We want to build a six-axis arm that tends small CNC lathes, sold with its stand and gripper to job shops that can't staff a night shift. It picks steel blanks 18 to 20 mm across and about 40 mm long from a tray and loads the chuck. The time the machine's door stands open costs our customers most, so the finished part has to come out and the next blank go in on one visit. We expect to sell 800 a year, at a mid-range price.

It must carry 5 kg, gripper included, with the load's centre up to 80 mm off the tool flange, and reach 940 mm from the base axis to the wrist centre. The structure should stand 150 N at the flange. I'd like at least 150° of swing each way, a quarter turn in under a second at full stretch, and ±0.1 mm repeatability. Keep the arm itself under 60 kg. It bolts to tables with four M12 bolts coming up from below on a 200 mm square. The tool flange is ISO 9409-1-31.5-4-M5. There is 220 V single phase and 6 bar air; the control cabinet is a separate job. Expect coolant splash and chips. If power or air fails, neither the arm nor the part may drop, and it must know its position after a weekend switched off. Operators will run it past its end stops, and that mustn't cost them a main structural part. The big joints must take fresh grease without being stripped.

We have our own machining, assembly and painting. Outside we can use foundries of all kinds, fabricators, forges, extruders, plastics and rubber moulders, gear cutters, electronics assemblers and the usual catalogue suppliers.

---

**What 5 kg at 940 mm asks of each joint**

I estimate 7 kg each for upper arm and elbow with their drives, 3 kg for the forearm and 1.7 kg for the wrist. Stretched level, these put about 80 N m on J2. The payload's centre is then 841 + 110 + 80 = 1,031 mm from J2 and adds 5 × 9.81 × 1.031 = 51 N m. J2 must hold 131 N m, and J3 about 48 N m by the same sum.

J5 is the awkward one. It sees 5 × 9.81 × 0.19 = 9.3 N m from the payload and about 0.8 N m from the wrist, and it has to sit where there is least room.

**Getting the reach without long links**

J2 stands 100 mm ahead of the base axis. The upper arm is 420 mm, and the forearm is 410 mm with a 95 mm offset, which is 421 mm from J3 to the wrist centre. Together they make 941 mm. With J2 over the base axis, the links alone would have to span the whole reach, and J2 would carry the payload 100 mm further out.

The upper arm stands on one side of the shoulder. A fork astride the shoulder would need a second bearing, and its other leg would have to clear the J2 motor, which stands 34 mm out of the shoulder's far end. The price of one side is twist, because the load runs more than 100 mm beside the beam. So the arm is a closed box, about 67 mm thick between foot and head, with 7 mm walls.

**A base that turns around its own cables**

A motor in line with J1 would be simplest, but it would fill the centre and send the harness outside through the whole swing. I put a 750 W motor 63 mm behind the axis. A 24-tooth pinion drives the 60-tooth centre gear of a hollow 40:1 cycloidal reducer, 100:1 in all. A fixed steel tube with an acetal liner leaves a 22 mm way for the wires.

J1 gives 425 N m at peak. The stretched, loaded arm has about 15 kg m² by estimate, so it could reach 237°/s in about 0.15 s. That would be about 3 g at the payload, more than J5 can hold, so the ramps have to be longer.

**Drives in line where they fit, belts where they don't**

- J2 has a 750 W motor in line with a 105:1 cycloidal reducer, rated 167 N m and 412 N m at peak, against 131 N m.
- J3 has 400 W and a flat 80:1 strain wave unit, 76 and 213 N m, against 48 N m. The unit is 110 mm across and fits the arm's 122 mm head.
- J4 has 100 W beside its axis and a belt to a hollow unit, 83:1 in all. It gives 16 N m against about 10 N m with the wrist bent square, and leaves the centre to the wires.
- J5 has 100 W and 50:1, 11 N m against 10.1 N m. A motor in line would reach at least 133 mm from the forearm's centre. Laid across the forearm 96 mm back, with a 1:1 belt, it stays under covers that end 63 mm out.
- J6 has 100 W and 50:1 inside the wrist, 5.4 N m. That holds 5 kg up to 110 mm off its axis.

The reducer sets the rating at every axis but J3; there the motor does, with 1.27 N m × 80 at about 75% efficiency. No motor turns faster than 5,000 rpm at full joint speed. The reducers' own bearings carry the joints; at J5 a thin ball bearing on a trunnion takes the fork's other side.

**Castings for the structure, simple work for the rest**

The shoulder, arm, elbow, forearm and wrist are closed hollow shapes. Pressure die casting can't leave such rooms with steel cores, and its dies are hard to pay back at 800 a year. Sand casting over one core makes each link in one piece, and milling then finishes the seats. Moving links are A356 in T6; base and riser are cast iron, since they don't move.

The forearm's neck is 57 mm across with 5 mm walls. At 150 N on a 370 mm lever it sees 55.5 N m over 9,800 mm³, about 6 MPa. Casting and stiffness set that wall, not strength.

The motor caps, the hood, the elbow cover and the forearm covers are moulded ABS. Their screws sit in grooves that run out through the side, so a two-plate mould opens without slides. Motor flanges are turned 6061; tube, trunnion and output ring are turned C45. The small motors' plates, the connector plate and the arm's lid are laser-cut steel, and gaskets are cut from 1 mm nitrile sheet. Motors, reducers, belts, bearings, seals, glands and grippers are bought.

The riser is threaded M12 on the 200 mm square on both faces: table bolts enter from below, and the base is bolted down from above.

**Stops that bend before the castings break**

J1, J2 and J3 each have one steel pin in a urethane sleeve, met from both sides just past the end of travel. One pin at J1 still allows ±170°. J1's peak torque puts 425 / 0.106 = 4.0 kN on its 12 mm pin, 24.5 mm from the root. That is about 580 MPa, under a yield of 750 to 900. J3's pin sees about 700 with the arm's weight, but J2's sees (412 + 130) / 0.088 = 6.2 kN, or about 890 MPa. It must be thicker or of stronger steel. In a full-speed crash the pin bends and is changed. The J3 pin stands in a steel bush that spreads its load in the aluminium.

**Two grippers on one wrist**

With one gripper the arm would set the finished part down before fetching a blank, which is two visits. Two small three-jaw grippers at right angles swap places with a 90° turn of J6. Their fingers close to 17 mm and open to 21 mm. An 18 mm blank may lose just 1 mm in the lathe before it slips through these, so the second gripper gets its own fingers, cut to each customer's finished part. The model shows it with the blanks' fingers. At 20 N a jaw and a friction of 0.1 a gripper holds 6 N; a 20 by 40 mm blank asks 2.9 N at 3 g.

The jaws shut by spring and open by air. Shut by air, they would rely on trapped pressure when power or supply fails, and a leak would release the part in time. The air has to overcome the spring, so the bore is 25 mm: at 6 bar it pushes with 295 N, where 20 mm would give 188 N. The valves, off the arm, return by spring and vent the hoses.

**Wires and hoses**

The harness has 560 mm between its ties in base and shoulder, so 170° of swing twists it about 300° a metre. It passes J2 and J3 in outside conduits, with the wires tied or clamped on both sides of each joint. It then runs along the J4 axis and coils round J5 like a clock spring. J4 twists it by 180° over 312 mm, about 580° a metre; the cable makers must confirm its life at that, or the length must grow. A hand hole in the upper arm gives access to clamps and earth screw. The two 6 mm air hoses stay outside on clips and ties, so they can be changed without opening the arm.

**Building and servicing it**

The shoulder, J1 reducer, base and cable tube go together first and are bolted to the riser. The J2 drive, upper arm, elbow and forearm follow. As far as the elbow, the harness is threaded while the J1 motor's room in the shoulder is still empty, and only then does that motor go in from above. The plastic covers and the gripper come last.

J1, J2 and J3 each have a grease inlet and outlet on the outside. Some grease is let out after filling, to leave air for expansion. Notches for a gauge blade, and a pin hole at J5, set each axis to zero.

**Check against the brief**

- Reach: met, 941 mm, inside the travel of J2 and J3.
- Payload 5 kg at 80 mm: not shown. J5 is the limit, at 10.1 of 11 N m with an estimated wrist and before the pull of hoses and wires. Both are to be measured; above 11 N m, J5 needs a larger reducer. Its 23 N m peak leaves only about 1.3 g of acceleration.
- 150 N at the flange: to be tested. The neck is at 6 MPa and all drives stay under peak torque, but J2, J3, J4 and J5 can each go above their ratings (J2 needs about 223 N m at full stretch, against 167), so this is a strength case and not a working move. The bearings' tilting loads need the suppliers' confirmation.
- Swing: ±170° between stops; to be tested with the outside air hoses, which may run short of slack first and then need longer loops.
- Quarter turn: about 0.75 s by estimate, with the ramps held to J5's 1.3 g; to be tested.
- Repeatability: to be tested.
- Mass: 53 kg by estimate, under 60; to be weighed.
- Table, tool flange, 220 V and 6 bar: met, with M12 on 200 mm, four M5 on a 31.5 mm circle, 220 V motors and grippers that open at 6 bar.
- Blank sizes and one-visit swap: met, for the finished part with the second gripper's own fingers.
- Power or air loss: not shown yet. Each motor has a spring brake, whose torque the supplier must confirm: J2's has to hold 131 / 105 = 1.25 N m, J3's 0.6 and J5's 0.2. Each gripper shuts by spring. Its 20 N a jaw is just over 2 × 2.9 / (3 × 0.1) = 19 N, which is twice the need because the friction is a guess; the hold is to be tested.
- Position when off: met, by battery-backed encoders. Their two cells sit on a board behind the connector plate. The six draw 0.6 mA, about 40 mAh a weekend; one lithium AA cell holds about 2,400.
- Coolant and chips: gaskets under the covers and lip seals at the joints, but the J2, J3 and J6 motor flanges, the J4 and J5 reducers, the J4 output ring, both sides of the wrist and the tool flange are bolted up metal to metal. All these faces get liquid sealant at assembly; to be tested.
- Overrun: missed at J5. At J1 and J3 peak torque is borne, at J2 not surely until its pin is changed, and the full-speed crash is to be tested. J4, J5 and J6 have no hard stops and rely on the controller's limits. At about 122° J5 folds the wrist onto the forearm, so its travel ends at ±110°. In the room this leaves it needs a buffered stop that gives way first, to be worked out for its full speed; J4 and J6 strike no casting.
- Regreasing: met, from outside. The expansion room is to be tested.
- Price: not costed; quotes are needed before release.

The model that follows doesn't have the J5 stop or the stronger J2 pin yet, and it can't be released until both are in.

design.py (build123d, millimetres) builds the pieces and their assembly, and ends with product, the parts list, where each made piece names the folder of its shop programs. Its other words: bodies: what moves as one, the first standing still; joins: how the copies of a body hold; joints: a tree, each at 0 in the pose drawn; flexible: thin and springy; couples: gears, screws, belts and cables; order: each copy with the way it comes from, and how far; show: about six seconds of the product at work; stands: false if it is held, hung or bolted down; mounted: what a wall, door or bench holds; yearly: how many are made in a year; spec: the ratings, loads, sizes and flows of such a product; drives: what moves each axis; tools: tool points with their payload; harnesses: wires and cables with their ends, holds and runs, cut to length. Part 1 of 5:

FILE: design.py
"""Six-axis machine tending arm, 5 kg at 940 mm, on its riser, with a double three-jaw gripper."""
import math
from bisect import bisect
from collections import defaultdict, namedtuple
from functools import cache
from itertools import accumulate
from types import SimpleNamespace as Sizes

from build123d import *


# ------------------------------------------------------------------ axes
# Each link has its own frame: x across to the right, -y forward, z up in the home pose.
RISER_H = 80
J2_HEIGHT, J2_AHEAD = 300, 100
UPPER_ARM, ELBOW_OFFSET, FOREARM, WRIST = 420, 95, 410, 110
POSE = {"J1": -2, "J2": -12, "J3": -51, "J4": 0, "J5": 63, "J6": -23}  # from home; up and back are positive
TRAVEL = {"J1": (-170, 170), "J2": (-98, 80), "J3": (-80, 95), "J4": (-180, 180), "J5": (-110, 110), "J6": (-360, 360)}

# ------------------------------------------------------------------ shop standards
PITCH = {3: 0.5, 4: 0.7, 5: 0.8, 6: 1, 8: 1.25, 10: 1.5, 12: 1.75}
CLEAR = {3: 3.4, 4: 4.5, 5: 5.5, 6: 6.6, 8: 9, 10: 11, 12: 14}
HEAD = {3: (5.5, 2.5), 4: (7, 3), 5: (8.5, 4), 6: (10, 5), 8: (13, 6), 10: (16, 8), 12: (18, 10)}  # ISO 4762, class 12.9: head, key
STOCK = 2.5  # on cast faces that are machined
OVER, FACE_R = 6, 25  # a facing cut starts so far above its face; the face mill's radius
LEAD = 0.5  # lead-in chamfer of seats and spigots
PLAY, TIGHT = 0.04, 0.02  # off the diameter of each spigot; interference of keys, dowels and the idle bearing
DRAFT = math.tan(math.radians(1.2))
SHELL, PAD, PAD_R = 2.5, 3, 1  # moulded covers: wall, floor under a screw head, and the round beside that head
GATE = Sizes(width=6, land=1.8, room=1)  # under the edge of a cover's screw pad; room: round its stub, in the gasket
EDGE_BREAK = 0.3  # on the edges of the castings' milled faces
PLATE, PANEL_T = 3.04, 4.76  # steel sheet
WASHER_T, LOCK_WASHER_T, LUG_T, SET_SCREW_L = 2.5, 0.5, 0.8, 4
# An axis is at zero when a gauge blade drops into a notch on each side of its joint; J5 takes a gauge pin
NOTCH = Sizes(width=6, depth=5, length=8, corner=2.2)
J5_ZERO = Sizes(d=4, at=44, plug=5)

# ------------------------------------------------------------------ servo motors
# Origin on the flange face, shaft along +z, sockets on the +y side; those of J3 and J6 lie in the end of the encoder, at end_x.
M80 = Sizes(frame=80, length=140, corners=106, flange=8, pilot=70, pilot_h=3, pcd=90, screw=6, shaft=19, shaft_l=35, collar=5.5, key=6, key_l=25, end_screw=6, end_thread=15, brake=36, encoder=26, socket_h=12, socket_x=9, plug="Mini-Fit 2x3")
M60 = Sizes(frame=60, length=118, corners=80, flange=7, pilot=50, pilot_h=3, pcd=70, screw=5, shaft=14, shaft_l=30, collar=5.5, key=5, key_l=20, end_screw=5, end_thread=15, brake=32, encoder=24, socket_h=9.4, socket_x=7, end_x=-6, plug="Micro-Fit 2x3")
M40 = Sizes(frame=40, length=91, corners=52, flange=5, pilot=30, pilot_h=2.5, pcd=46, screw=3, shaft=8, shaft_l=25, collar=5, key=3, key_l=10, end_screw=3, end_thread=7, brake=26, encoder=20, socket_h=9.4, socket_x=6.5, end_x=-12, plug="Micro-Fit 2x3")
ENCODER_PLUG = "DF11 2x4"
PLUG_SIZE = {"Mini-Fit 2x3": (14.2, 10, 9), "Micro-Fit 2x3": (10.3, 7.3, 6), ENCODER_PLUG: (10.6, 5.6, 5)}

# ------------------------------------------------------------------ reducers
# Origin on the motor side of the case's flange, output along +z.
R1 = Sizes(od=150, flange=16, pcd=137, n=8, screw=6, spigot=124, spigot_l=14, nose=122, nose_z=30, out=104, out_z=36, out_pcd=80, out_n=8, out_screw=8, thread=15, hub=42, bore=36, ratio=40)
R2 = Sizes(od=145, flange=20, pcd=133, n=12, screw=6, spigot=124, spigot_l=8, nose=122, nose_z=41, out=105, out_z=51, out_pcd=70, out_n=6, out_screw=10, thread=18, hub=32, bore=20, ratio=105)
R3 = Sizes(od=110, flange=18, pcd=101, n=12, screw=4, spigot=76, spigot_l=6, nose=92, nose_z=23, out=78, out_z=33, out_pcd=58, out_n=8, out_screw=6, thread=10, hub=26, bore=12, ratio=80)
R4 = Sizes(od=84, flange=7, pcd=74, n=12, screw=3, spigot=64, spigot_l=28.5, nose=64, nose_z=17, out=54, out_z=20, out_pcd=40, out_n=12, out_screw=3, thread=6, hub=24, bore=25, ratio=50)
R5 = Sizes(od=70, flange=7, pcd=63, n=8, screw=3, spigot=46, spigot_l=0, nose=56, nose_z=12, out=44, out_z=14.5, out_pcd=28, out_n=8, out_screw=3, thread=5, hub=10, bore=0, ratio=50)  # open at the back
R6 = Sizes(od=68, flange=10, pcd=60, n=8, screw=3, spigot=36, spigot_l=2, nose=53, nose_z=11, out=53, out_z=19, out_pcd=46.5, out_n=6, out_screw=3, thread=5, hub=15, bore=16, ratio=50)
FLANGE2 = Sizes(thick=12, spigot=118, spigot_l=10, play=0.1, thread=9.6, outlet=90, outlet_at=5.5)  # turned flanges between motor and reducer; outlet: the way its grease outlet points; outlet_at: along the spigot
FLANGE3 = Sizes(thick=8, spigot=88, spigot_l=10, play=0.1, thread=8.3, outlet=210, outlet_at=3.5)
FLANGE6 = Sizes(thick=6, spigot=53, spigot_l=2, play=PLAY, thread=9, outlet=None)
# Semi-fluid grease enters J2 and J3 in the middle of their outputs. It leaves behind the reducer, by a pipe through the housing's wall
# Each is filled with its outlet uppermost; 8 cm3 are then let out at the inlet, as room to expand
OUTLET = Sizes(d=6, pitch=0.75, bore=3.5, shank=23, thread=10, head=10, across=7.938, plug=5, plug_l=6, washer=1, well=13, way=7, face=14)
OUTLET_SEAT = {"J2": 76.5, "J3": 58}  # from the joint's axis
GREASE_PORT = Sizes(d=10, pitch=1, thread=10, way=7)  # takes a DIN 908 plug
PLUG_RING = Sizes(bore=10.2, od=14, thick=1)  # DIN 7603, under each grease plug
INPUT_END = {"J2": 40, "J3": 20, "J6": 19}  # where the part on the motor's shaft ends, under its end screw
CAM_Z = 2  # where the wave generators begin
J5_HOUSING = Sizes(flange=2.5, boss=52, thick=5.7, lip=1, hole=13, spigot_l=1.5)  # closes the J5 reducer and takes the belt's pull
INPUT_BEARING = Sizes(bore=8, od=16, width=5, end_play=0.1)  # one on each side of the J5 wave generator
GEAR_BEARING = Sizes(bore=40, od=52, width=7, end_play=0.2, shoulder=44)  # carries the J1 centre gear in the shoulder
CORD, CORD_SQUEEZED, LIP_SQUEEZE = 2, 1.5, 0.35  # O-rings and lip seals round the grease
DECK_RING, OUTPUT_O_RING = 46, 30  # bores of the O-rings on the outputs: J1; J2 and J3
MODULE, PINION_TEETH, CENTRE_TEETH, BACKLASH = 1.5, 24, 60, 0.08
PINION_L, CENTRE_GEAR_Z, CENTRE_GEAR_W, CENTRE_BORE = 30, 153, 12, 33
J1_MOTOR_Y = MODULE * (PINION_TEETH + CENTRE_TEETH) / 2
J4_INPUT = Sizes(d=32, z=-35.5, pcd=25.5, bore=19, thread=5.7)
BELT_PITCH, BELT_W, BELT_LAND = 3, 9, 0.38  # HTD 3M
SMALL_TEETH, LARGE_TEETH, GROOVE_W, GROOVE_DEPTH = 24, 40, 2, 1.3
PULLEY_FACE, PULLEY_RIM, PULLEY_FLANGE = 10.3, 1.2, 26  # small pulleys
PULLEY_RIMS = {"Flanged": (-1, 1), "Single-flanged": (-1,), "Plain": ()}  # -1: toward the motor
LARGE_PULLEY = Sizes(face=11, hub=40, hub_l=4, recess=3)
J4_BELT = Sizes(teeth=55, driven=LARGE_TEETH, centres=33.63, at=17.85, pulley="Single-flanged")  # at: from the motor's flange
J5_BELT = Sizes(teeth=88, driven=SMALL_TEETH, centres=96, at=19.85, pulley="Flanged")
BELT_TAKE_UP = 3  # the length of the motor plates' slots

# ------------------------------------------------------------------ riser and base
RISER_W, RISER_D, RISER_TOP = 250, 239, 12
FOOT_W, FOOT_T, FOOT_R, BOLT_SQUARE, BOLT_SEAT, DOWEL_X = 239, 18, 32, 200, 16, 112
BASE_H, BASE_R_LOW, BASE_R_TOP = 127, 100, 87
SKIRT_Z = BASE_H + 2
DECK_LOW, DECK_TOP = 81, SKIRT_Z - R1.out_z  # the J1 reducer stands on this deck
BOX_W, BOX_H, BOX_BACK, PANEL_Z = 162, 118, 150, 60  # connector box
PANEL_W, PANEL_H, WINDOW_W, WINDOW_H, GASKET, GASKET_SQUEEZED = 154, 106, 128, 88, 1, 0.85
SOCKET_X, SOCKET_HOLES, SOCKET_CUT = 44, (32, 83), (35, 66)  # heavy-duty housing, size 10B
SOCKET_FLANGE, INSERT_BACK = 5, 10
BOARD_W, BOARD_H, BOARD_T, BOARD_HOLES, BOARD_PLUG_Y, STANDOFF = 48, 84, 1.6, (36, 76), -36, 8
CELL_X, CELL_PLUS_Y, HOLDER_PEGS = 9.5, -21.5, [(-6, 2.75), (6, 49.25)]  # two AA holders
BASE_BRIDGE, EARTH, PANEL_EARTH = (46, 58, 6), (-54, 132, 26), (-SOCKET_X, -38.5)  # both earth screws are reached from behind
BRIDGE_D = 8  # cast bars that the harness is tied to
TUBE = Sizes(od=30, bore=25, length=105, flange=56, flange_t=4, pcd=45)  # cable tube through J1
LINER = Sizes(bore=22, collar=29, collar_t=2, below=7, tight=0.08)  # keeps the harness off the tube's steel
SEAL_OD, SEAL_W = 47, 7
SEAL_NOSE, SEAL_LEAD_ANGLE = 27.3, 25  # DIN 3760 lead-in on liner and tube, which enter the seal against its lip
# Grease enters J1 at its lowest point: from the base's right side, through the deck and up a well inside the O-ring
J1_INLET = Sizes(at=(86, 0, (DECK_LOW + DECK_TOP - CORD_SQUEEZED) / 2), face=24, well=5, well_x=19.5)

# ------------------------------------------------------------------ shoulder
SKIRT_R, LIP_R, LIP_Z = 89.5, 99, 164
BARREL_R, BARREL_LEFT, BARREL_RIGHT, J2_SEAT = 77.5, -83, 72, -44
J2_CAP_H, J2_CAP_PCD = 52, 138
CHAMBER_TOP, MOTOR_DECK = 169, 188  # gear chamber and the J1 motor's seat
GEAR_BEARING_Z, SEAL_Z = 170, 178
TUB_W, TUB_FRONT, TUB_BACK, TUB_TOP, HOOD_FRONT, HOOD_H = 124, -45, 122, 258, -12, 80  # round the J1 motor
SHOULDER_GLAND = (-64, 8, 236)
# J1's grease leaves on the right, above the gears. After filling, 45 cm3 are let out at the inlet, as room to expand
J1_OUTLET = Sizes(at=(57, J1_MOTOR_Y, 177.5), face=15)
PINION_ROOM = 44
SHOULDER_BRIDGE = (0, -11, 209)

# ------------------------------------------------------------------ hard stops
# Each is a pin of tough, tempered steel in a urethane sleeve. It bears its drive's peak torque unharmed;
# in a crash at full speed it bends by some 25 degrees, takes up the arm's energy so, and is then changed.
MAIN_STOP = Sizes(d=12, length=60, out=34, buffer=20)  # J1, in iron
J2_STOP = Sizes(d=MAIN_STOP.d, length=80, out=MAIN_STOP.out, buffer=MAIN_STOP.buffer)  # deeper, as it stands in aluminium
J3_STOP = Sizes(d=10, length=40, out=20, buffer=15)
# The J3 pin stands in a steel bush. It is free in the bush's mouth, and so bends at 12.5 kN at most, which the casting bears
STOP_BUSH = Sizes(d=20, length=25, mouth=14, free=5, vent=4, boss=38, floor=4)
J1_BUFFER = (0, 106, BOX_H - 2)
J1_LUG = Sizes(width=14, tip=112, flare=100, root=84, low=131, high=161)  # cast on the shoulder's skirt
J2_BUFFER_R, J2_BUFFER_ANGLE = 88, 9  # behind the lowest point
J2_LUG = Sizes(flank=11, tip=95, land=25, root=60, end=66, inner=-98, outer=-120)  # cast on both edges of the arm's foot
STOP_BOSS = 32  # round the pins of J1 and J2
BLOCK = Sizes(length=26, width=16, high=14, corner=4, pitch=13, seat=8.5)  # the stop blocks of J3
J3_BLOCK, J3_BLOCK_LEAN = (-78, -62, 393), 8
J3_REAR_BLOCK, J3_REAR_LEAN = (-80, 68, 417.5), 11

# ------------------------------------------------------------------ upper arm
ARM_FOOT_R, ARM_HEAD_R, ARM_WAIST_R = 76, 61, 1200
ARM_INNER, ARM_PARTING, ARM_HUB, ARM_WALL = -85, -102, -62, 7
ARM_OUTER = [(-85, -143), (0, -148), (120, -152), (230, -152), (330, -143), (420, -129), (490, -116)]  # height, x of the outer face
FOOT_FACE, FOOT_RIM = J2_SEAT - FLANGE2.thick - R2.out_z, ARM_INNER - 1.6
FOOT_WEB, HEAD_WEB = 16, 12
ARM_WINDOW = Sizes(y=10, z=245, width=28, length=60)  # the harness enters here
INLET = Sizes(x=-145, z=205, length=100, width=57, flange=5, axis=17.5, end_wall=10, screws=(84, 47), relief=38)  # the window's cover, with a gland
# along the arm, half width, height, fullness
INLET_ROWS = [(-STOCK, 19, 35, 3.4), (16, 19, 35, 3.4), (42, 19, 28, 3.4), (66, 18.5, 14, 3.4), (80, 17.5, 4, 3.4)]
INLET_ROOM_ROWS = [(INLET.end_wall, 14, 30.5, 3.4), (17, 14, 30.5, 3.4), (41, 14, 23, 3.4), (60, 13.5, 12, 3.4), (72, 12.5, 4, 3.4)]
ARM_CLIPS = [(-150, -12, 150), (-149, -8, 72)]  # where the clips are screwed on
ARM_GLAND = (-143, 10, 358)  # on a boss, so that a spanner gets at its flats
HATCH = Sizes(x=-89, z=297, width=50, length=86, corner=12, rim=12, pitch=44)  # hand hole in the inner wall, under a flush lid
ARM_CLAMPS = {"above J2": (-120, -3, 285), "below J3": (-120, -3, 320)}  # seats of the harness clamps behind it
ARM_EARTH = (-120, -15, 267)

# ------------------------------------------------------------------ elbow
ELBOW_R, ELBOW_LEFT, ELBOW_RIGHT = 58, -60, 82
HEAD_FACE = ELBOW_LEFT - FLANGE3.thick - R3.out_z
J3_CAP_H, J3_CAP_PCD, J3_CAP_TURN = 12, 102, 45
ELBOW_BACK, J4_SEAT, ELBOW_NOSE = -24, 42, 59  # along the forearm, from J3
J4_MOTOR_AT = -17
# along the forearm, bottom, top, half width, fullness
ELBOW_ROWS = [(ELBOW_BACK - STOCK, -60, 52, 62, 3.6), (0, -62, 53, 62, 3.6), (24, -60, 52, 59, 3.4), (42, -53, 50, 52, 2.5), (52, -49, 48, 48, 2), (ELBOW_NOSE + STOCK, -48, 48, 48, 2)]
ELBOW_COVER_ROWS = [(0, -60, 52, 62, 3.6), (25, -59.5, 49, 56, 3.7), (50, -59, 42, 47, 4), (72, -58.5, 30, 39, 4.4), (90, -58, 12, 34, 4.8)]
ELBOW_COVER_SCREWS = [(28, 44, 90), (-28, 44, 90), (54, -10, 0), (-54, -10, 180)]  # x, y, way of the groove
ELBOW_GLAND, GLAND_SLANT = (-66, -2, ELBOW_OFFSET + 24), 25
ELBOW_PADS = Sizes(eye=-26, clip=10, spare=20, high=55)  # for a lifting eye, the hose clip, and a user's clip beside it
ELBOW_CLAMP = (-37, 0, ELBOW_OFFSET + 13)  # seat of the harness clamp behind the gland
ELBOW_HORN = (41, 4.5, ELBOW_OFFSET - 7)  # the J3 branch is tied to it, clear of the J4 belt
J3_BUFFER_R, J3_BUFFER_ANGLE = 70, 18
J4_PLATE = Sizes(width=86, height=42, slots=[(-36, 0), (36, 0)], way=90, tongue=None)
CABLE_BRACKET = Sizes(foot=-56, high=30, width=20, y=14, bend=3, corner=3, screws=[(-51.5, 9), (-51.5, 19)], clip_at=22)  # holds the wrist's harness on the J4 axis

# ------------------------------------------------------------------ forearm and wrist
RING = Sizes(od=82, thick=10, recess=2, spigot=50, spigot_l=2, pcd=72, bore=22, seat=5.5)  # J4 output ring
ROOT = J4_SEAT + R4.out_z + RING.thick
ROOT_T = 8
ROOT_BLEND = [(32.8, 3), (30, 11), (0, 11)]  # radius, length: the flange runs into the neck, and the cut behind it leaves no step
SLEEVE = Sizes(od=17, bore=14, length=74, collar=29, collar_t=2, head_l=14)
FORK_HALF, FORK_R, SLOT_HALF, SLOT_FROM = 51, 41, 29.3, 345
FORK_TIP = 5  # the centre of the round tip lies so far beyond J5, which leaves a wall for the covers' screws
# along the forearm, half width before the sides are milled, half height, fullness
FOREARM_ROWS = [(ROOT + 4, 32, 32, 2), (110, 30.5, 30.5, 2), (150, 28.5, 28.5, 2), (195, 28.5, 28.5, 2), (230, 31, 31.5, 2.2), (251, 37, 35, 2.8), (266, 51, 38, 4.5), (278, 63, 40, 6.5), (300, 70, FORK_R, 8), (350, 70, FORK_R, 8), (FOREARM + FORK_TIP, 70, FORK_R, 8)]
NECK_ROOM_ROWS = [(ROOT - 20, 22.5, 22.5, 2), (110, 23.5, 23.5, 2), (205, 23.5, 23.5, 2), (240, 25, 26, 2.2), (260, 30, 30, 2.8), (278, 42, 33, 4), (298, 43, 34, 4.5)]
J5_SEAT, J5_MOTOR_X, BELT_CHANNEL = -35.5, -34, 43
J5_MOTOR_AT = FOREARM - J5_BELT.centres
J5_PLATE = Sizes(width=44, height=66, slots=[(0, -27.5), (0, 27.5)], way=0, tongue=(16, 28))  # its tongue keeps the motor's leads from the belt
FOREARM_BRIDGE = (-6, -254, -8)
FORK_CLIP = (39, 25)  # from J5, under the idle side's cover
SCREW_LINE = 36.5  # the covers' screws follow the fork's rim
TIP_SCREW = SCREW_LINE * math.sin(math.radians(45))
SIDE_SCREWS = [(-127, 27, 180), (-88, SCREW_LINE, 90), (-28, SCREW_LINE, 90), (FORK_TIP + TIP_SCREW, TIP_SCREW, 45)]  # x, y, way of the groove
SIDE_COVER = Sizes(length=136, high=11.5, wall=2, screws=[(x, side * y, side * way) for x, y, way in SIDE_SCREWS for side in (1, -1)])
BEARING = Sizes(bore=50, od=65, width=7, at=33, end_play=0.3)  # idle side of J5
TRUNNION = Sizes(bore=22, spigot=36, spigot_l=3, collar=54, pcd=43, seat=11.3, length=14.5, clip_r=15.5, clip_angle=160)
WIRE_WAY = Sizes(width=12, reach=22.5, corner=5)  # through trunnion and wrist, past the end of the J6 motor
WRIST_HALF, WRIST_TAIL, J6_SEAT, WRIST_WALL, J5_PILOT = 28, -56, 76, 4.5, 18
WRIST_ROWS = [(WRIST_TAIL, 27, 30, 5), (0, 27, 30, 5), (52, 27, 30, 5), (60, 29.5, 32, 3), (68, 34, 34, 2), (J6_SEAT + STOCK, 34, 34, 2)]
TOOL_FLANGE = Sizes(disc=4, thick=9, spigot=40, recess=20, pcd=31.5, pilot=22, pilot_l=1.5, hollow=17, web=1.8)  # ISO 9409-1-31.5-4-M5

# ------------------------------------------------------------------ double gripper (x right, y up, z out of the flange)
TOOL_PLATE = Sizes(width=56, thick=10, corner=2, pilot_l=3, seat=4.5)
BRACKET = Sizes(left=-14, right=32, low=-28, top=30, length=80, wall=6, rail=10, rail_h=13, foot=8, corner=7, screw_r=19, dowel_pcd=47, dowel_angle=110)
HOSE_POST = Sizes(z=32, length=25, thread=8, turn=6)  # takes the hoses' pull off the fittings
GRIPPER = Sizes(d=42, length=50, pcd=29, x=6, y=-5, z=70, jaw_w=6, jaw_h=4, screw_r=14, pin=2.5, pin_r=9.5, stroke=2, pilot=12, flat=16.5, ports=(6, 22))  # ports: the spring room's vent, and the air that opens it
JAW_ANGLES = (0, 120, 240)
FINGER = Sizes(inner=6, outer=19, width=11, corner=2, length=22, groove=2, seat=11, grip=8.5, step=12, lead=1.5, lead_angle=30)  # opens from 17 to 21, for blanks of 18 to 20; gripper B's are cut to each customer's finished part
SPLITTER = Sizes(thick=12, inlet=22, outlet=14, pitch=11, y=24, z=82, lean=35)  # the Y connector that joins both vents
UNION = Sizes(thick=11, aside=7)  # from each hose to its gripper's tube; aside: from the screw
BREATHER = Sizes(d=8, length=8, stem=12)
FITTING_H = 16

# ------------------------------------------------------------------ cable fittings
CONDUIT_OD, GLAND_THREAD, GLAND_D, GLAND_L = 21, 25, 28, 27
GLAND_BOSS, GLAND_FACE = 35, 44
SEAT_BOSS = 11  # under a clamp or an earth lug
TIE_W, TIE_T, NECK_TIE_AT, NECK_D = 4.8, 1.2, 173, 57  # the ties that carry the air hoses
HOSE_PAIR = 12
# Loop clamps; leg: from the bundle to the screw.
HOSE_CLIP = Sizes(d=HOSE_PAIR, band=1.8, leg=7.5, width=12, screw=5, screw_l=10)
ARM_CLAMP = Sizes(d=9, band=1.5, leg=8.5, width=10, screw=4, screw_l=8)
J4_CLIP = Sizes(d=6, band=1.2, leg=5, width=8, screw=3, screw_l=6)
J5_CLIP = Sizes(d=5, band=1.2, leg=5, width=8, screw=3, screw_l=6)


# ================================================================== shapes that many pieces use
UP = (Align.CENTER, Align.CENTER, Align.MIN)
DOWN = (Align.CENTER, Align.CENTER, Align.MAX)


def top(x=0, y=0, z=0):
    return Plane((x, y, z), (1, 0, 0), (0, 0, 1))


def bottom(x=0, y=0, z=0):
    return Plane((x, y, z), (1, 0, 0), (0, 0, -1))


def right(x=0, y=0, z=0):
    return Plane((x, y, z), (0, 1, 0), (1, 0, 0))


def left(x=0, y=0, z=0):
    return Plane((x, y, z), (0, -1, 0), (-1, 0, 0))


def front(x=0, y=0, z=0):
    return Plane((x, y, z), (1, 0, 0), (0, -1, 0))


def rear(x=0, y=0, z=0):
    return Plane((x, y, z), (-1, 0, 0), (0, 1, 0))


def polar(radius, angle, at=(0, 0)):
    return at[0] + radius * math.cos(math.radians(angle)), at[1] + radius * math.sin(math.radians(angle))


def circle_of(pcd, count, start=None, at=(0, 0)):
    """A bolt circle; unless a start is given, it straddles the x axis."""
    return [polar(pcd / 2, (180 / count if start is None else start) + 360 * k / count, at) for k in range(count)]


def corners_of(width, height, at=(0, 0)):
    return [(at[0] + i * width / 2, at[1] + j * height / 2) for i, j in ((1, 1), (-1, 1), (-1, -1), (1, -1))]


def oblong(width, height, radius, at=(0, 0)):
    return [(*corner, radius) for corner in corners_of(width, height, at)]


def outline(points):
    """A face through corners (x, y) or (x, y, radius)."""
    with BuildSketch() as sketch:
        with BuildLine():
            Polyline([p[:2] for p in points], close=True)
        make_face()
        for x, y, radius in (p for p in points if len(p) == 3):
            fillet(sketch.vertices().sort_by_distance((x, y, 0))[0], radius)
    return sketch.face()


def turned(profile, plane=Plane.XY):
    """A profile of (radius, height) corners, revolved about the plane's normal."""
    return plane.location * Solid.revolve(Plane.XZ.location * outline(profile), 360, Axis.Z)


def rod(d, low, high, plane=Plane.XY, at=(0, 0)):
    return plane.location * Pos(*at, low) * Solid.make_cylinder(d / 2, high - low)


def boss(d, low, high, plane, at=(0, 0)):
    """A cast boss, d across at its top, with draft."""
    return plane.location * Pos(*at, low) * Solid.make_cone(d / 2 + 2 * DRAFT * (high - low), d / 2, high - low)


def prism(points, low, high, plane=Plane.XY):
    return plane.location * Solid.extrude(Pos(0, 0, low) * outline(points), (0, 0, high - low))


def lofted(levels, plane=Plane.XY, ruled=True):
    """A solid through (height, corners) levels."""
    return plane.location * Solid.make_loft([Pos(0, 0, z) * outline(points).outer_wire() for z, points in levels], ruled)


def section(x, y0, y1, half, n, slope):
    """A link's outline at x: y0 to y1 along the parting, half to each side of it. n: 2 an ellipse, 6 nearly square."""
    y, wide, edges = (y0 + y1) / 2, (y1 - y0) / 2, []
    for high in (half, -half):
        lean = min(slope * half, 0.6 * wide)
        turns = [k * math.pi / 400 for k in range(401)]
        rise = [math.sin(t) ** (2 / n) if 0 < k < 400 else 0 for k, t in enumerate(turns)]
        fine = [(x, y + (wide - lean * r) * math.copysign(abs(math.cos(t)) ** (2 / n), math.cos(t)), high * r) for t, r in zip(turns, rise)]
        run = [0, *accumulate(map(math.dist, fine, fine[1:]))]
        spots = [(bisect(run, s := run[-1] * k / 16) - 1, s) for k in range(1, 16)]
        between = [Vector(fine[i]) + (Vector(fine[i + 1]) - Vector(fine[i])) * ((s - run[i]) / (run[i + 1] - run[i])) for i, s in spots]
        ways = [Vector(0, -lean, way * high).normalized() * (run[-1] / 16) for way in (1, -1)]
        edges.append(Edge.make_spline([Vector(fine[0]), *between, Vector(fine[-1])], ways, parameters=list(range(17)), scale=False))
    return Wire(edges)


def even(rows, step):
    """Rows at even steps, on curves that pass through the given ones and never overshoot them."""
    steps = [math.hypot(b[0] - a[0], max(abs(v - u) for u, v in zip(a[1:4], b[1:4]))) for a, b in zip(rows, rows[1:])]
    rates = [[(v - u) / h for u, v in zip(a, b)] for a, b, h in zip(rows, rows[1:], steps)]
    slopes = [rates[0], *([2 * p * q / (p + q) if p * q > 0 else 0 for p, q in zip(a, b)] for a, b in zip(rates, rates[1:])), rates[-1]]
    out, count = [], max(round(sum(steps) / step), 6)
    for i in range(count):
        s, k = i * sum(steps) / (count - 1), 0
        while k < len(steps) - 1 and s > steps[k]:
            s, k = s - steps[k], k + 1
        t, h = s / steps[k], steps[k]
        out.append([(1 + 2 * t) * (1 - t) ** 2 * a + t * (1 - t) ** 2 * h * p + t * t * (3 - 2 * t) * b + t * t * (t - 1) * h * q for a, b, p, q in zip(rows[k], rows[k + 1], slopes[k], slopes[k + 1])])
    return out


def body(rows, plane, draft=1.3 * DRAFT, step=11):
    """A smooth solid along the plane's x through rows (x, y0, y1, half, n); the plane is its parting."""
    rows = even(rows, step)
    near = [(rows[max(k - 1, 0)], rows[min(k + 1, len(rows) - 1)]) for k in range(len(rows))]
    steep = [min(math.hypot(1, max(abs(b[1] - a[1]), abs(b[2] - a[2])) / (b[0] - a[0])), 4) for a, b in near]
    return plane.location * Solid.make_loft([section(*row, draft * s) for row, s in zip(rows, steep)])


def centred(rows):
    return [(x, -wide, wide, half, n) for x, wide, half, n in rows]


# Machined features. Each stands on a side's plane, with heights along its normal, which points out of the metal.
Bore = namedtuple("Bore", "name d floor top at cored fit", defaults=(0, (0, 0), 0, False))
Pocket = namedtuple("Pocket", "name width height corner floor top at cored", defaults=(0, (0, 0), 0))
Slot = namedtuple("Slot", "name width start end floor top", defaults=(0,))  # with round ends about start and end
Backface = namedtuple("Backface", "name d floor top")  # behind a flange, outside d
Drilled = namedtuple("Drilled", "name d points depth top reamed", defaults=(0, False))
Onward = type("Onward", (Drilled,), {})  # goes on from the floor of a wider hole
Tapped = namedtuple("Tapped", "name d points depth top pitch", defaults=(0, None))
Bevel = namedtuple("Bevel", "name x length width angle")  # on the top edge of a wall that looks toward -x


def drill_depth(hole):
    """How deep the drill's full diameter goes."""
    if isinstance(hole, Tapped):
        return hole.depth + 2 * (hole.pitch or PITCH[hole.d])
    return hole.depth + hole.reamed


def cuts(sides):
    """What the cutters take away, feature by feature."""
    for plane, features in sides.values():
        for f in features:
            if isinstance(f, Pocket):
                yield prism(oblong(f.width, f.height, f.corner, f.at), f.floor, f.top, plane)
                continue
            if isinstance(f, Slot):
                run = Vector(f.end) - Vector(f.start)
                along = Plane(plane.location * Plane(f.start, run, (0, 0, 1)).location)
                yield prism(corners_of(run.length, f.width, (run.length / 2, 0)), f.floor, f.top, along) + [rod(f.width, f.floor, f.top, plane, at) for at in (f.start, f.end)]
                continue
            if isinstance(f, Bevel):
                yield plane.location * prism([(f.x, 0), (f.x, -f.width / math.tan(math.radians(f.angle))), (f.x + f.width, 0)], -f.length / 2, f.length / 2, front())
                continue
            r = f.d / 2
            if isinstance(f, Backface):
                profile, points = [(r, f.floor), (r + 12, f.floor), (r + 12, f.top), (r, f.top)], [(0, 0)]
            elif isinstance(f, Bore):
                mouth = [(r, f.top - LEAD), (r + LEAD, f.top)] if f.fit else [(r, f.top)]
                profile, points = [(0, f.floor), (r, f.floor), *mouth, (0, f.top)], [f.at]
            else:
                core = r - (f.pitch or PITCH[f.d]) / 2 if isinstance(f, Tapped) else r - 0.1 * f.reamed
                end, step = f.top - drill_depth(f), [(core, f.top - f.depth), (r, f.top - f.depth)] if core < r else []
                profile, points = [(0, end - core * math.tan(math.radians(20))), (core, end), *step, (r, f.top), (0, f.top)], f.points
            tool = turned(profile)
            yield from (plane.location * Pos(*point) * tool for point in points)


def machine(sides):
    """Cuts the sides' features out of the part that is being built."""
    add(list(cuts(sides)), mode=Mode.SUBTRACT, clean=False)


def bridge(plane):
    """A bar across a room, with a horn along the plane's normal for a cable tie."""
    return [rod(BRIDGE_D + 1, -140, 140, Plane(plane.from_local_coords((0, 0, -13)), z_dir=plane.x_dir)), rod(BRIDGE_D, -13, 6, plane)]


def block_seat():
    """The pocket and threads of a stop block."""
    return [Pocket("stop block pocket", BLOCK.length + 0.2, BLOCK.width + 0.2, BLOCK.corner, 0, 8), Tapped("stop block threads", 5, circle_of(BLOCK.pitch, 2, 0), 9)]


def gland_seat(at, floor, depth, height=OVER, d=36):
    return [Bore("gland face", d, floor, floor + height, at), Tapped("gland thread", GLAND_THREAD, [at], depth, floor, 1.5)]


def pin_hole(stop, at, floor=0):
    return Drilled("stop pin hole", stop.d, [at], stop.length - stop.out + 1, floor, reamed=True)


def radial(radius, angle, z):
    """A plane on a round face about z, looking outward."""
    return Plane((*polar(radius, angle), z), polar(1, angle + 90), polar(1, angle))


def outlet_z(flange):
    """How far behind its reducer a grease outlet lies."""
    return -flange.thick - flange.outlet_at


def boss_seats(name, points, floor):
    """Faces and threads of the cast bosses under clamps and lugs."""
    return [*(Bore(f"{name} face", SEAT_BOSS + 1, floor, floor + 4, at) for at in points), Tapped(f"{name} thread", 4, points, 8, floor)]


def zero_notch(rim, angle, face=0, at=(0, 0), length=NOTCH.length):
    """A notch for the gauge blade in a rim of this radius; the angle is a multiple of 90."""
    size = (2 * NOTCH.width, NOTCH.width)
    return Pocket("zero notch", *(size[::-1] if angle % 180 else size), NOTCH.corner, face - length, face, polar(rim - NOTCH.depth + NOTCH.width, angle, at))


def ring_seat(bore, face, at=(0, 0), cored=0):
    """The recess of an O-ring that a flat face squeezes."""
    return Bore("O-ring recess", bore + 2 * CORD, face - CORD_SQUEEZED, face, at, cored)


def grease_port(port, reach, at=(0, 0), floor=0):
    """A plug's face and thread, and the way that goes on to `reach` under that face."""
    g = GREASE_PORT
    return [Bore("grease plug face", port.face, floor, floor + OVER, at), Tapped("grease port", g.d, [at], g.thread, floor, g.pitch),
            Onward("grease way", g.way, [at], reach - g.thread, floor - g.thread)]


# ================================================================== castings
# The aluminium ones are A356 in the T6 temper. Each has a skin (with stock on the faces that are machined), a room that the core leaves, and its machined sides.
BOLTS = corners_of(BOLT_SQUARE, BOLT_SQUARE)
DOWELS = [(-DOWEL_X, 0), (DOWEL_X, 0)]
RISER_SIDES = {
    "underside": (bottom(), [
        Pocket("foot face", RISER_W + 16, RISER_D + 16, FACE_R, 0, OVER, cored=150),
        Tapped("threads for the table's bolts", 12, BOLTS, 22)]),
    "top": (top(z=RISER_H), [
        Pocket("top face", RISER_W + 16, RISER_D + 16, FACE_R, 0, OVER, cored=100),
        Pocket("flat where the gate was", 24, 64, 9, -RISER_TOP - 1, at=(RISER_W / 2 + 11.4, 0)),
        Tapped("base threads", 12, BOLTS, 22),
        Drilled("dowel holes", 8, DOWELS, 10, reamed=True)])}


@cache
def riser_skin():
    under = RISER_H - RISER_TOP
    with BuildPart() as skin:
        add(lofted([(-STOCK, oblong(RISER_W - 8, RISER_D - 8, 8)), (under, oblong(RISER_W - 4, RISER_D - 4, 10))]))
        add(lofted([(under, oblong(RISER_W, RISER_D, 8)), (RISER_H + STOCK, oblong(RISER_W - 1, RISER_D - 1, 7.5))]))
    return skin.part


@cache
def riser_room():
    def cross(a, b):
        quarter = [(a, b, 6), (b, b, 14), (b, a - (RISER_W - RISER_D) / 2, 6)]
        half = quarter + [(-x, y, r) for x, y, r in quarter[::-1]]
        return half + [(-x, -y, r) for x, y, r in half]
    with BuildPart() as room:
        add(lofted([(-STOCK - 1, cross(114, 86)), (RISER_H - RISER_TOP - 2, cross(112, 84))]))
        add(boss(160, 40, RISER_H + OVER, top()))
        add([boss(18, 0, 24, bottom(z=RISER_H), at) for at in DOWELS], mode=Mode.SUBTRACT)
    return room.part


def make_riser():
    with BuildPart() as riser:
        add(riser_skin())
        add(riser_room(), mode=Mode.SUBTRACT)
        machine(RISER_SIDES)
    return riser.part


PANEL_SCREWS = [(x, y) for x in (-71, 71) for y in (-44, 0, 44)]
BASE_SIDES = {
    "underside": (bottom(), [
        Pocket("mounting face", FOOT_W + 10, FOOT_W + 46, FACE_R, 0, OVER, (0, -18), cored=80),
        Bore("deck underside", 104, -DECK_LOW, STOCK + 1 - DECK_LOW, cored=24),
        ring_seat(TUBE.od + 1.5, -DECK_LOW, cored=24),
        Drilled("reducer screw holes", CLEAR[8], circle_of(R1.out_pcd, R1.out_n), 18, -DECK_LOW),
        Tapped("cable tube threads", 4, circle_of(TUBE.pcd, 3, 90), 7.2, -DECK_LOW),
        Drilled("bolt holes", CLEAR[12], BOLTS, FOOT_T + 2),
        Drilled("dowel holes", 8.03, DOWELS, FOOT_T + 2, reamed=True)]),
    "top": (top(z=BASE_H), [
        Bore("rim", 2 * BASE_R_TOP + 4, 0, OVER, cored=150),
        Bore("deck", 126, DECK_TOP + 3 - BASE_H, DECK_TOP + 6 - BASE_H, cored=24),
        Bore("reducer pilot", R1.out, DECK_TOP - BASE_H, DECK_TOP + 3 - BASE_H, cored=24, fit=True),
        ring_seat(DECK_RING, DECK_TOP - BASE_H, cored=24),
        Drilled("grease well", J1_INLET.well, [(J1_INLET.well_x, 0)], DECK_TOP - CORD_SQUEEZED - J1_INLET.at[2], DECK_TOP - CORD_SQUEEZED - BASE_H),
        Bore("cable tube seat", TUBE.od, DECK_LOW - 1 - BASE_H, DECK_TOP - CORD_SQUEEZED - BASE_H, cored=24, fit=True),
        *[Bore("bolt face", 26, BOLT_SEAT - BASE_H, FOOT_T + 1 - BASE_H, at) for at in BOLTS],
        zero_notch(BASE_R_TOP, 0),
        Bore("buffer face", MAIN_STOP.buffer + 4, J1_BUFFER[2] - BASE_H, BOX_H + 2 - BASE_H, J1_BUFFER[:2]),
        pin_hole(MAIN_STOP, J1_BUFFER[:2], J1_BUFFER[2] - BASE_H)]),
    "back": (rear(0, BOX_BACK, PANEL_Z), [
        Pocket("panel face", BOX_W + 20, BOX_H + 20, FACE_R, 0, OVER, cored=70),
        Pocket("window", WINDOW_W, WINDOW_H, 9, -13, cored=WINDOW_H - 8),
        Bore("earth face", 16, EARTH[1] - BOX_BACK, EARTH[1] + 4 - BOX_BACK, (-EARTH[0], EARTH[2] - PANEL_Z)),
        Tapped("earth thread", 4, [(-EARTH[0], EARTH[2] - PANEL_Z)], 8, EARTH[1] - BOX_BACK),
        Tapped("panel threads", 4, PANEL_SCREWS, 8)]),
    "right side": (right(*J1_INLET.at), grease_port(J1_INLET, J1_INLET.at[0] - J1_INLET.well_x))}


@cache
def base_skin():
    def box(inset):
        return oblong(BOX_W + 2 - 2 * inset, 130 - 2 * inset, 9 - inset, (0, BOX_BACK + 5 - 65))
    with BuildPart() as skin:
        add(lofted([(z, oblong(FOOT_W - 2 * inset, FOOT_W - 2 * inset, FOOT_R - inset)) for z, inset in ((-STOCK, 0), (FOOT_T - 2, 0.5), (FOOT_T, 2.5))]))
        add(turned([(0, 10), (BASE_R_LOW + 8, 10), (BASE_R_LOW + 8, FOOT_T - 0.5), (BASE_R_LOW, FOOT_T + 1, 6), (BASE_R_TOP + 1.5, 80, 300), (BASE_R_TOP, BASE_H + STOCK), (0, BASE_H + STOCK)]))
        add(lofted([(-STOCK, box(0)), (BOX_H - 3, box(2.5)), (BOX_H, box(5.5))]))
    return skin.part


@cache
def base_room():
    with BuildPart() as room:
        add(turned([(0, -OVER), (92, -OVER), (91, FOOT_T), (79, DECK_LOW - STOCK, 8), (12.5, DECK_LOW - STOCK), (12.5, DECK_TOP + 5), (78, DECK_TOP + 5, 5), (79, BASE_H + OVER), (0, BASE_H + OVER)]))
        add(prism([(30, 9), (BOX_BACK - 11, 9, 4), (BOX_BACK - 11, BOX_H - 13, 4), (94, BOX_H - 13, 4), (94, 72, 8), (30, 72)], -WINDOW_W / 2 - 2, WINDOW_W / 2 + 2, right()))
        add(prism(oblong(WINDOW_W - 2 * STOCK, WINDOW_H - 2 * STOCK, 7), -12, OVER, rear(0, BOX_BACK, PANEL_Z)))
        add([*bridge(front(*BASE_BRIDGE)), rod(STOP_BOSS, -35, 0, top(*J1_BUFFER))], mode=Mode.SUBTRACT)
        add([rod(12, -14, 2, rear(*EARTH)), prism(corners_of(20, 10, (10, 0)), -14, -2, rear(*EARTH))], mode=Mode.SUBTRACT)  # boss for the earth screw
    return room.part


def make_base():
    with BuildPart() as base:
        add(base_skin())
        add(base_room(), mode=Mode.SUBTRACT)
        machine(BASE_SIDES)
    return base.part


J2_AT = (-J2_AHEAD, J2_HEIGHT)
J2_BUFFER = polar(J2_BUFFER_R, -90 - J2_BUFFER_ANGLE)
GEAR_SEAT_TOP = GEAR_BEARING_Z + GEAR_BEARING.width + GEAR_BEARING.end_play
J2_CAP_SCREWS = [(*polar(J2_CAP_PCD / 2, angle), angle) for angle in range(-10, 350, 60)]
J2_OUTLET = (J2_SEAT - FLANGE2.thick - outlet_z(FLANGE2), -J2_AHEAD, J2_HEIGHT + OUTLET_SEAT["J2"])
HOOD_SCREWS = [(side * (TUB_W / 2 - 8), y, 90 - 90 * side) for side in (-1, 1) for y in (36, 82)]
SHOULDER_SIDES = {
    "underside": (bottom(z=SKIRT_Z), [
        Bore("reducer face", 2 * SKIRT_R + 6, 0, OVER, cored=112),
        Bore("reducer seat", R1.spigot, -R1.spigot_l - 0.5, cored=116, fit=True),
        Bore("chamber roof", 60, SKIRT_Z - GEAR_BEARING_Z, SKIRT_Z - CHAMBER_TOP + 2, cored=32),
        Bore("gear bearing seat", GEAR_BEARING.od, SKIRT_Z - GEAR_SEAT_TOP, SKIRT_Z - GEAR_BEARING_Z, cored=32, fit=True),
        Bore("lip seal seat", SEAL_OD, SKIRT_Z - SEAL_Z - SEAL_W, SKIRT_Z - GEAR_SEAT_TOP, cored=32, fit=True),
        zero_notch(BASE_R_TOP, 0),
        Tapped("reducer threads", R1.screw, circle_of(R1.pcd, R1.n), 16)]),
    "arm side": (left(BARREL_LEFT, *J2_AT), [
        Bore("rim", 200, 0, OVER, cored=136),
        Bore("mouth", R2.od + 6, -9, cored=136),
        Bore("reducer recess", R2.od + 1, BARREL_LEFT - J2_SEAT, -9, cored=110),
        Bore("motor flange seat", FLANGE2.spigot, BARREL_LEFT + 20, BARREL_LEFT - J2_SEAT, cored=110, fit=True),
        Tapped("reducer threads", R2.screw, circle_of(R2.pcd, R2.n), 15, BARREL_LEFT - J2_SEAT),
        pin_hole(J2_STOP, J2_BUFFER),
        zero_notch(ARM_FOOT_R, 180),
        *gland_seat((-J2_AHEAD - SHOULDER_GLAND[1], SHOULDER_GLAND[2] - J2_HEIGHT), BARREL_LEFT - SHOULDER_GLAND[0], 22)]),
    "cap side": (right(BARREL_RIGHT, *J2_AT), [
        Bore("rim", 2 * BARREL_R + 4, 0, OVER, cored=118),
        Tapped("cap threads", 4, [s[:2] for s in J2_CAP_SCREWS], 8.5),
        *grease_port(J1_OUTLET, J1_OUTLET.at[0] - PINION_ROOM / 2 + 2, (J1_MOTOR_Y + J2_AHEAD, J1_OUTLET.at[2] - J2_HEIGHT), J1_OUTLET.at[0] - BARREL_RIGHT)]),
    "top": (top(0, 0, TUB_TOP), [
        Pocket("hood face", TUB_W + 2 * FACE_R, TUB_BACK - HOOD_FRONT + 8, FACE_R, 0, OVER, (0, (TUB_BACK + HOOD_FRONT) / 2 + 2), cored=80),
        Pocket("motor face", M80.frame + 3, M80.frame + 3, 9, MOTOR_DECK - TUB_TOP, MOTOR_DECK + 4 - TUB_TOP, (0, J1_MOTOR_Y)),
        Bore("motor pilot", M80.pilot, MOTOR_DECK - M80.pilot_h - CORD_SQUEEZED - TUB_TOP, MOTOR_DECK - TUB_TOP, (0, J1_MOTOR_Y), 42, True),
        Tapped("motor threads", M80.screw, circle_of(M80.pcd, 4, at=(0, J1_MOTOR_Y)), 14, MOTOR_DECK - TUB_TOP),
        Bore("grease outlet face", OUTLET.face, J2_OUTLET[2] - TUB_TOP, J2_OUTLET[2] + 4 - TUB_TOP, J2_OUTLET[:2]),
        Drilled("way for the grease outlet", OUTLET.way, [J2_OUTLET[:2]], OUTLET_SEAT["J2"] - FLANGE2.spigot / 2 + 1, J2_OUTLET[2] - TUB_TOP),
        Tapped("hood threads", 4, [s[:2] for s in HOOD_SCREWS], 8.5)])}
# height, front, back, half width, fullness
NECK_ROWS = [(166, -88, 40, 76, 2.6), (182, -84, 28, 71, 3), (200, -88, 12, 68, 3.4), (222, -108, -4, 67, 3.8), (250, -142, -20, 67, 4), (285, -160, -32, 66, 4)]
UPRIGHT = Plane((0, 0, 0), (0, 0, 1), (-1, 0, 0))


def tub(back, inset=0):
    half = TUB_W / 2 - inset
    return [(half, TUB_FRONT), (half, back - inset - 2, 32 - inset), (0, back - inset), (-half, back - inset - 2, 32 - inset), (-half, TUB_FRONT)]


def j1_lug():
    """Its flanks flare out to the skirt, close round the buffer."""
    g = J1_LUG
    half = [(g.width / 2, -g.tip, 2), (g.width / 2, -g.flare, MAIN_STOP.buffer / 2 + 0.5), (g.width / 2 + g.flare - g.root, -g.root)]
    with BuildPart() as lug:
        add(prism([(0, -g.tip - 0.3), *half, *((-x, *rest) for x, *rest in half[::-1])], g.low - 1, g.high + 1))
        add(prism([(-30, g.low + 1), (0, g.low), (30, g.low + 1), (30, g.high - 1), (0, g.high), (-30, g.high - 1)], 0, 2 * g.tip, front()), mode=Mode.INTERSECT)
    return lug.part


@cache
def shoulder_skin():
    ends = (BARREL_LEFT - STOCK, BARREL_RIGHT + STOCK)
    with BuildPart() as skin:
        add(lofted([(150, tub(84, 12)), (172, tub(TUB_BACK - 6, 2)), (182, tub(TUB_BACK)), (TUB_TOP + OVER - 2, tub(TUB_BACK))]))
        add(prism([(-80, TUB_TOP - 0.7), (0, TUB_TOP + 1), (80, TUB_TOP - 0.7), (80, 280), (-80, 280)], -HOOD_FRONT, 60, front()), mode=Mode.SUBTRACT)
        add(turned([(0, SKIRT_Z - STOCK), (SKIRT_R, SKIRT_Z - STOCK), (SKIRT_R, LIP_Z - 7, 3), (LIP_R, LIP_Z - 4, 2.5), (LIP_R, LIP_Z + 4, 3), (0, LIP_Z + 16)]))
        add(body(NECK_ROWS, UPRIGHT))
        add(turned([(0, ends[0]), (BARREL_R, ends[0]), (BARREL_R + 1.8, 0), (BARREL_R, ends[1]), (0, ends[1])], right(0, *J2_AT)))
        add(boss(STOP_BOSS, 0, -ends[0] - 0.5, left(0, *J2_AT), J2_BUFFER))
        add(j1_lug())
        add(boss(GLAND_BOSS, -12, STOCK + 1, left(*SHOULDER_GLAND)))
    return skin.part

@cache
def shoulder_room():
    floor, bore = MOTOR_DECK + 2, BARREL_R - 7
    with BuildPart() as room:
        add(turned([(0, BARREL_LEFT - OVER), (bore, BARREL_LEFT - OVER), (bore, J2_SEAT - STOCK), (56.5, J2_SEAT - STOCK), (56.5, -24), (bore, -21, 4), (bore, BARREL_RIGHT - 16, 4), (62, BARREL_RIGHT - 12), (62, BARREL_RIGHT + OVER), (0, BARREL_RIGHT + OVER)], right(0, *J2_AT)))
        add(lofted([(floor + 1, oblong(116, 74, 30, (0, -39))), (206, oblong(114, 78, 30, (0, -43))), (223, oblong(108, 78, 26, (0, -52)))]))
        add(prism(oblong(70, 62, 14, (16, -60)), 220, 252))
        add(lofted([(floor, tub(TUB_BACK, 10)), (floor + 3, tub(TUB_BACK, 7)), (TUB_TOP - 18, tub(TUB_BACK, 7)), (TUB_TOP - 13, tub(TUB_BACK, 12))]))
        add(prism(oblong(90, 112, 16, (0, 52)), TUB_TOP - 20, TUB_TOP + OVER))
        add(turned([(0, SKIRT_Z - OVER), (59, SKIRT_Z - OVER), (59, CHAMBER_TOP - 1, 5), (17, CHAMBER_TOP - 1), (17, floor + 2), (0, floor + 2)]))
        add(rod(PINION_ROOM, SKIRT_Z + 13, floor + 2, at=(0, J1_MOTOR_Y)))
        add(bridge(top(*SHOULDER_BRIDGE)), mode=Mode.SUBTRACT)
        add(rod(STOP_BOSS, J2_STOP.out - J2_STOP.length - 10, 0, left(BARREL_LEFT, *J2_AT), J2_BUFFER), mode=Mode.SUBTRACT)  # boss for the stop pin
    return room.part


def make_shoulder():
    with BuildPart() as shoulder:
        add(shoulder_skin())
        add(shoulder_room(), mode=Mode.SUBTRACT)
        machine(SHOULDER_SIDES)
    return shoulder.part


ARM_BLOCKS = {"front J3 stop": (front(*J3_BLOCK), J3_BLOCK_LEAN), "rear J3 stop": (rear(*J3_REAR_BLOCK), J3_REAR_LEAN)}
INLET_SEAT = Plane((INLET.x, ARM_WINDOW.y, INLET.z), (0, 0, 1), (-1, 0, 0))
INLET_SCREWS = corners_of(*INLET.screws, (INLET.length / 2, 0))
INLET_BED = Sizes(width=INLET.width + 3, length=INLET.length + INLET.relief + 2, at=(-ARM_WINDOW.y, INLET.z + (INLET.length - INLET.relief) / 2 + 1))
HATCH_SEAT = right(HATCH.x, 0, HATCH.z)
HATCH_LID = (HATCH.width + 2 * HATCH.rim, HATCH.length + 2 * HATCH.rim, 8)
HATCH_SCREWS = [(side * (HATCH.width + HATCH.rim) / 2, k * HATCH.pitch) for side in (-1, 1) for k in (-1, 0, 1)]
ARM_SEATS = [*ARM_CLAMPS.values(), ARM_EARTH]
ARM_SIDES = {
    "joint side": (right(ARM_HUB), [
        Bore("head rim", 2 * ARM_HEAD_R + 4, 0, OVER, (0, UPPER_ARM), 100),
        Bore("J3 reducer recess", R3.od + 2, HEAD_FACE + 9 - ARM_HUB, 0, (0, UPPER_ARM), 68),
        Bore("J3 output seat", R3.out, HEAD_FACE - ARM_HUB, HEAD_FACE + 9 - ARM_HUB, (0, UPPER_ARM), fit=True),
        ring_seat(OUTPUT_O_RING, HEAD_FACE - ARM_HUB, (0, UPPER_ARM)),
        Drilled("J3 screw holes", CLEAR[6], circle_of(R3.out_pcd, R3.out_n, at=(0, UPPER_ARM)), HEAD_WEB + 4, HEAD_FACE - ARM_HUB),
        Bore("foot face", 200, FOOT_RIM - ARM_HUB, ARM_INNER + 1 - ARM_HUB, cored=90),
        Bore("J2 reducer recess", R2.nose + 4, FOOT_FACE + 8 - ARM_HUB, ARM_INNER + 1 - ARM_HUB, cored=94),
        Bore("J2 output seat", R2.out, FOOT_FACE - ARM_HUB, FOOT_FACE + 8 - ARM_HUB, fit=True),
        ring_seat(OUTPUT_O_RING, FOOT_FACE - ARM_HUB),
        Pocket("flat where the gate was", 48, 24, 9, -135 - ARM_HUB, ARM_INNER - ARM_HUB, (0, -ARM_FOOT_R - 10.7)),
        zero_notch(ARM_FOOT_R, 0, ARM_INNER - ARM_HUB, length=12),
        zero_notch(ELBOW_R, 270, at=(0, UPPER_ARM)),
        Pocket("lid seat", *(size + 1 for size in HATCH_LID), HATCH.x - ARM_HUB, ARM_INNER + 1 - ARM_HUB, (0, HATCH.z), HATCH.width - 10),
        Tapped("lid threads", 4, [(y, HATCH.z + z) for y, z in HATCH_SCREWS], ARM_WALL + 2, HATCH.x - ARM_HUB),
        *boss_seats("clamp and earth", [at[1:] for at in ARM_SEATS], ARM_EARTH[0] - ARM_HUB),
        Drilled("J2 screw holes", CLEAR[10], circle_of(R2.out_pcd, R2.out_n), FOOT_WEB + 4, FOOT_FACE - ARM_HUB)]),
    "outer side": (left(FOOT_FACE - FOOT_WEB), [
        Bore("J2 screw face", 92, 0, 4),
        Tapped("J2 grease port", GREASE_PORT.d, [(0, 0)], FOOT_WEB + 2, 0, GREASE_PORT.pitch),
        Bore("J3 screw face", 71, FOOT_FACE - FOOT_WEB - HEAD_FACE + HEAD_WEB, -5, (0, UPPER_ARM)),
        Tapped("J3 grease port", GREASE_PORT.d, [(0, UPPER_ARM)], HEAD_WEB + 2, FOOT_FACE - FOOT_WEB - HEAD_FACE + HEAD_WEB, GREASE_PORT.pitch),
        *[Pocket("clip face", 52, 16, 5, FOOT_FACE - FOOT_WEB - x, FOOT_FACE - FOOT_WEB - x + 5, (-y, z)) for x, y, z in ARM_CLIPS],
        *[Tapped("clip thread", 5, [(-y, z)], 13, FOOT_FACE - FOOT_WEB - x) for x, y, z in ARM_CLIPS],
        Pocket("inlet cover seat", INLET_BED.width, INLET_BED.length, 8.5, FOOT_FACE - FOOT_WEB - INLET.x, FOOT_FACE - FOOT_WEB - INLET.x + 9, INLET_BED.at),
        Tapped("inlet cover threads", 4, [(-ARM_WINDOW.y - y, INLET.z + x) for x, y in INLET_SCREWS], 8, FOOT_FACE - FOOT_WEB - INLET.x),
        *gland_seat((-ARM_GLAND[1], ARM_GLAND[2]), FOOT_FACE - FOOT_WEB - ARM_GLAND[0], 16, d=GLAND_FACE)]),
    **{name: (seat.rotated((lean, 0, 0)), block_seat()) for name, (seat, lean) in ARM_BLOCKS.items()}}


def arm_face(inset):
    """The arm from the side: foot and head, joined by two hollow arcs."""
    foot, head = ARM_FOOT_R + ARM_WAIST_R, ARM_HEAD_R + ARM_WAIST_R
    up = (foot ** 2 - head ** 2 + UPPER_ARM ** 2) / (2 * UPPER_ARM)
    centre, elbow = Vector(math.sqrt(foot ** 2 - up ** 2), up), Vector(0, UPPER_ARM)
    low, high = centre * ((ARM_FOOT_R - inset) / foot), elbow + (centre - elbow) * ((ARM_HEAD_R - inset) / head)
    waist = centre.X - ARM_WAIST_R - inset
    with BuildSketch() as face:
        with BuildLine():
            ThreePointArc((-low.X, low.Y), (0, inset - ARM_FOOT_R), low)
            ThreePointArc(low, (waist, up), high)
            ThreePointArc(high, (0, UPPER_ARM + ARM_HEAD_R - inset), (-high.X, high.Y))
            ThreePointArc((-high.X, high.Y), (-waist, up), (-low.X, low.Y))
        make_face()
    return face.face()
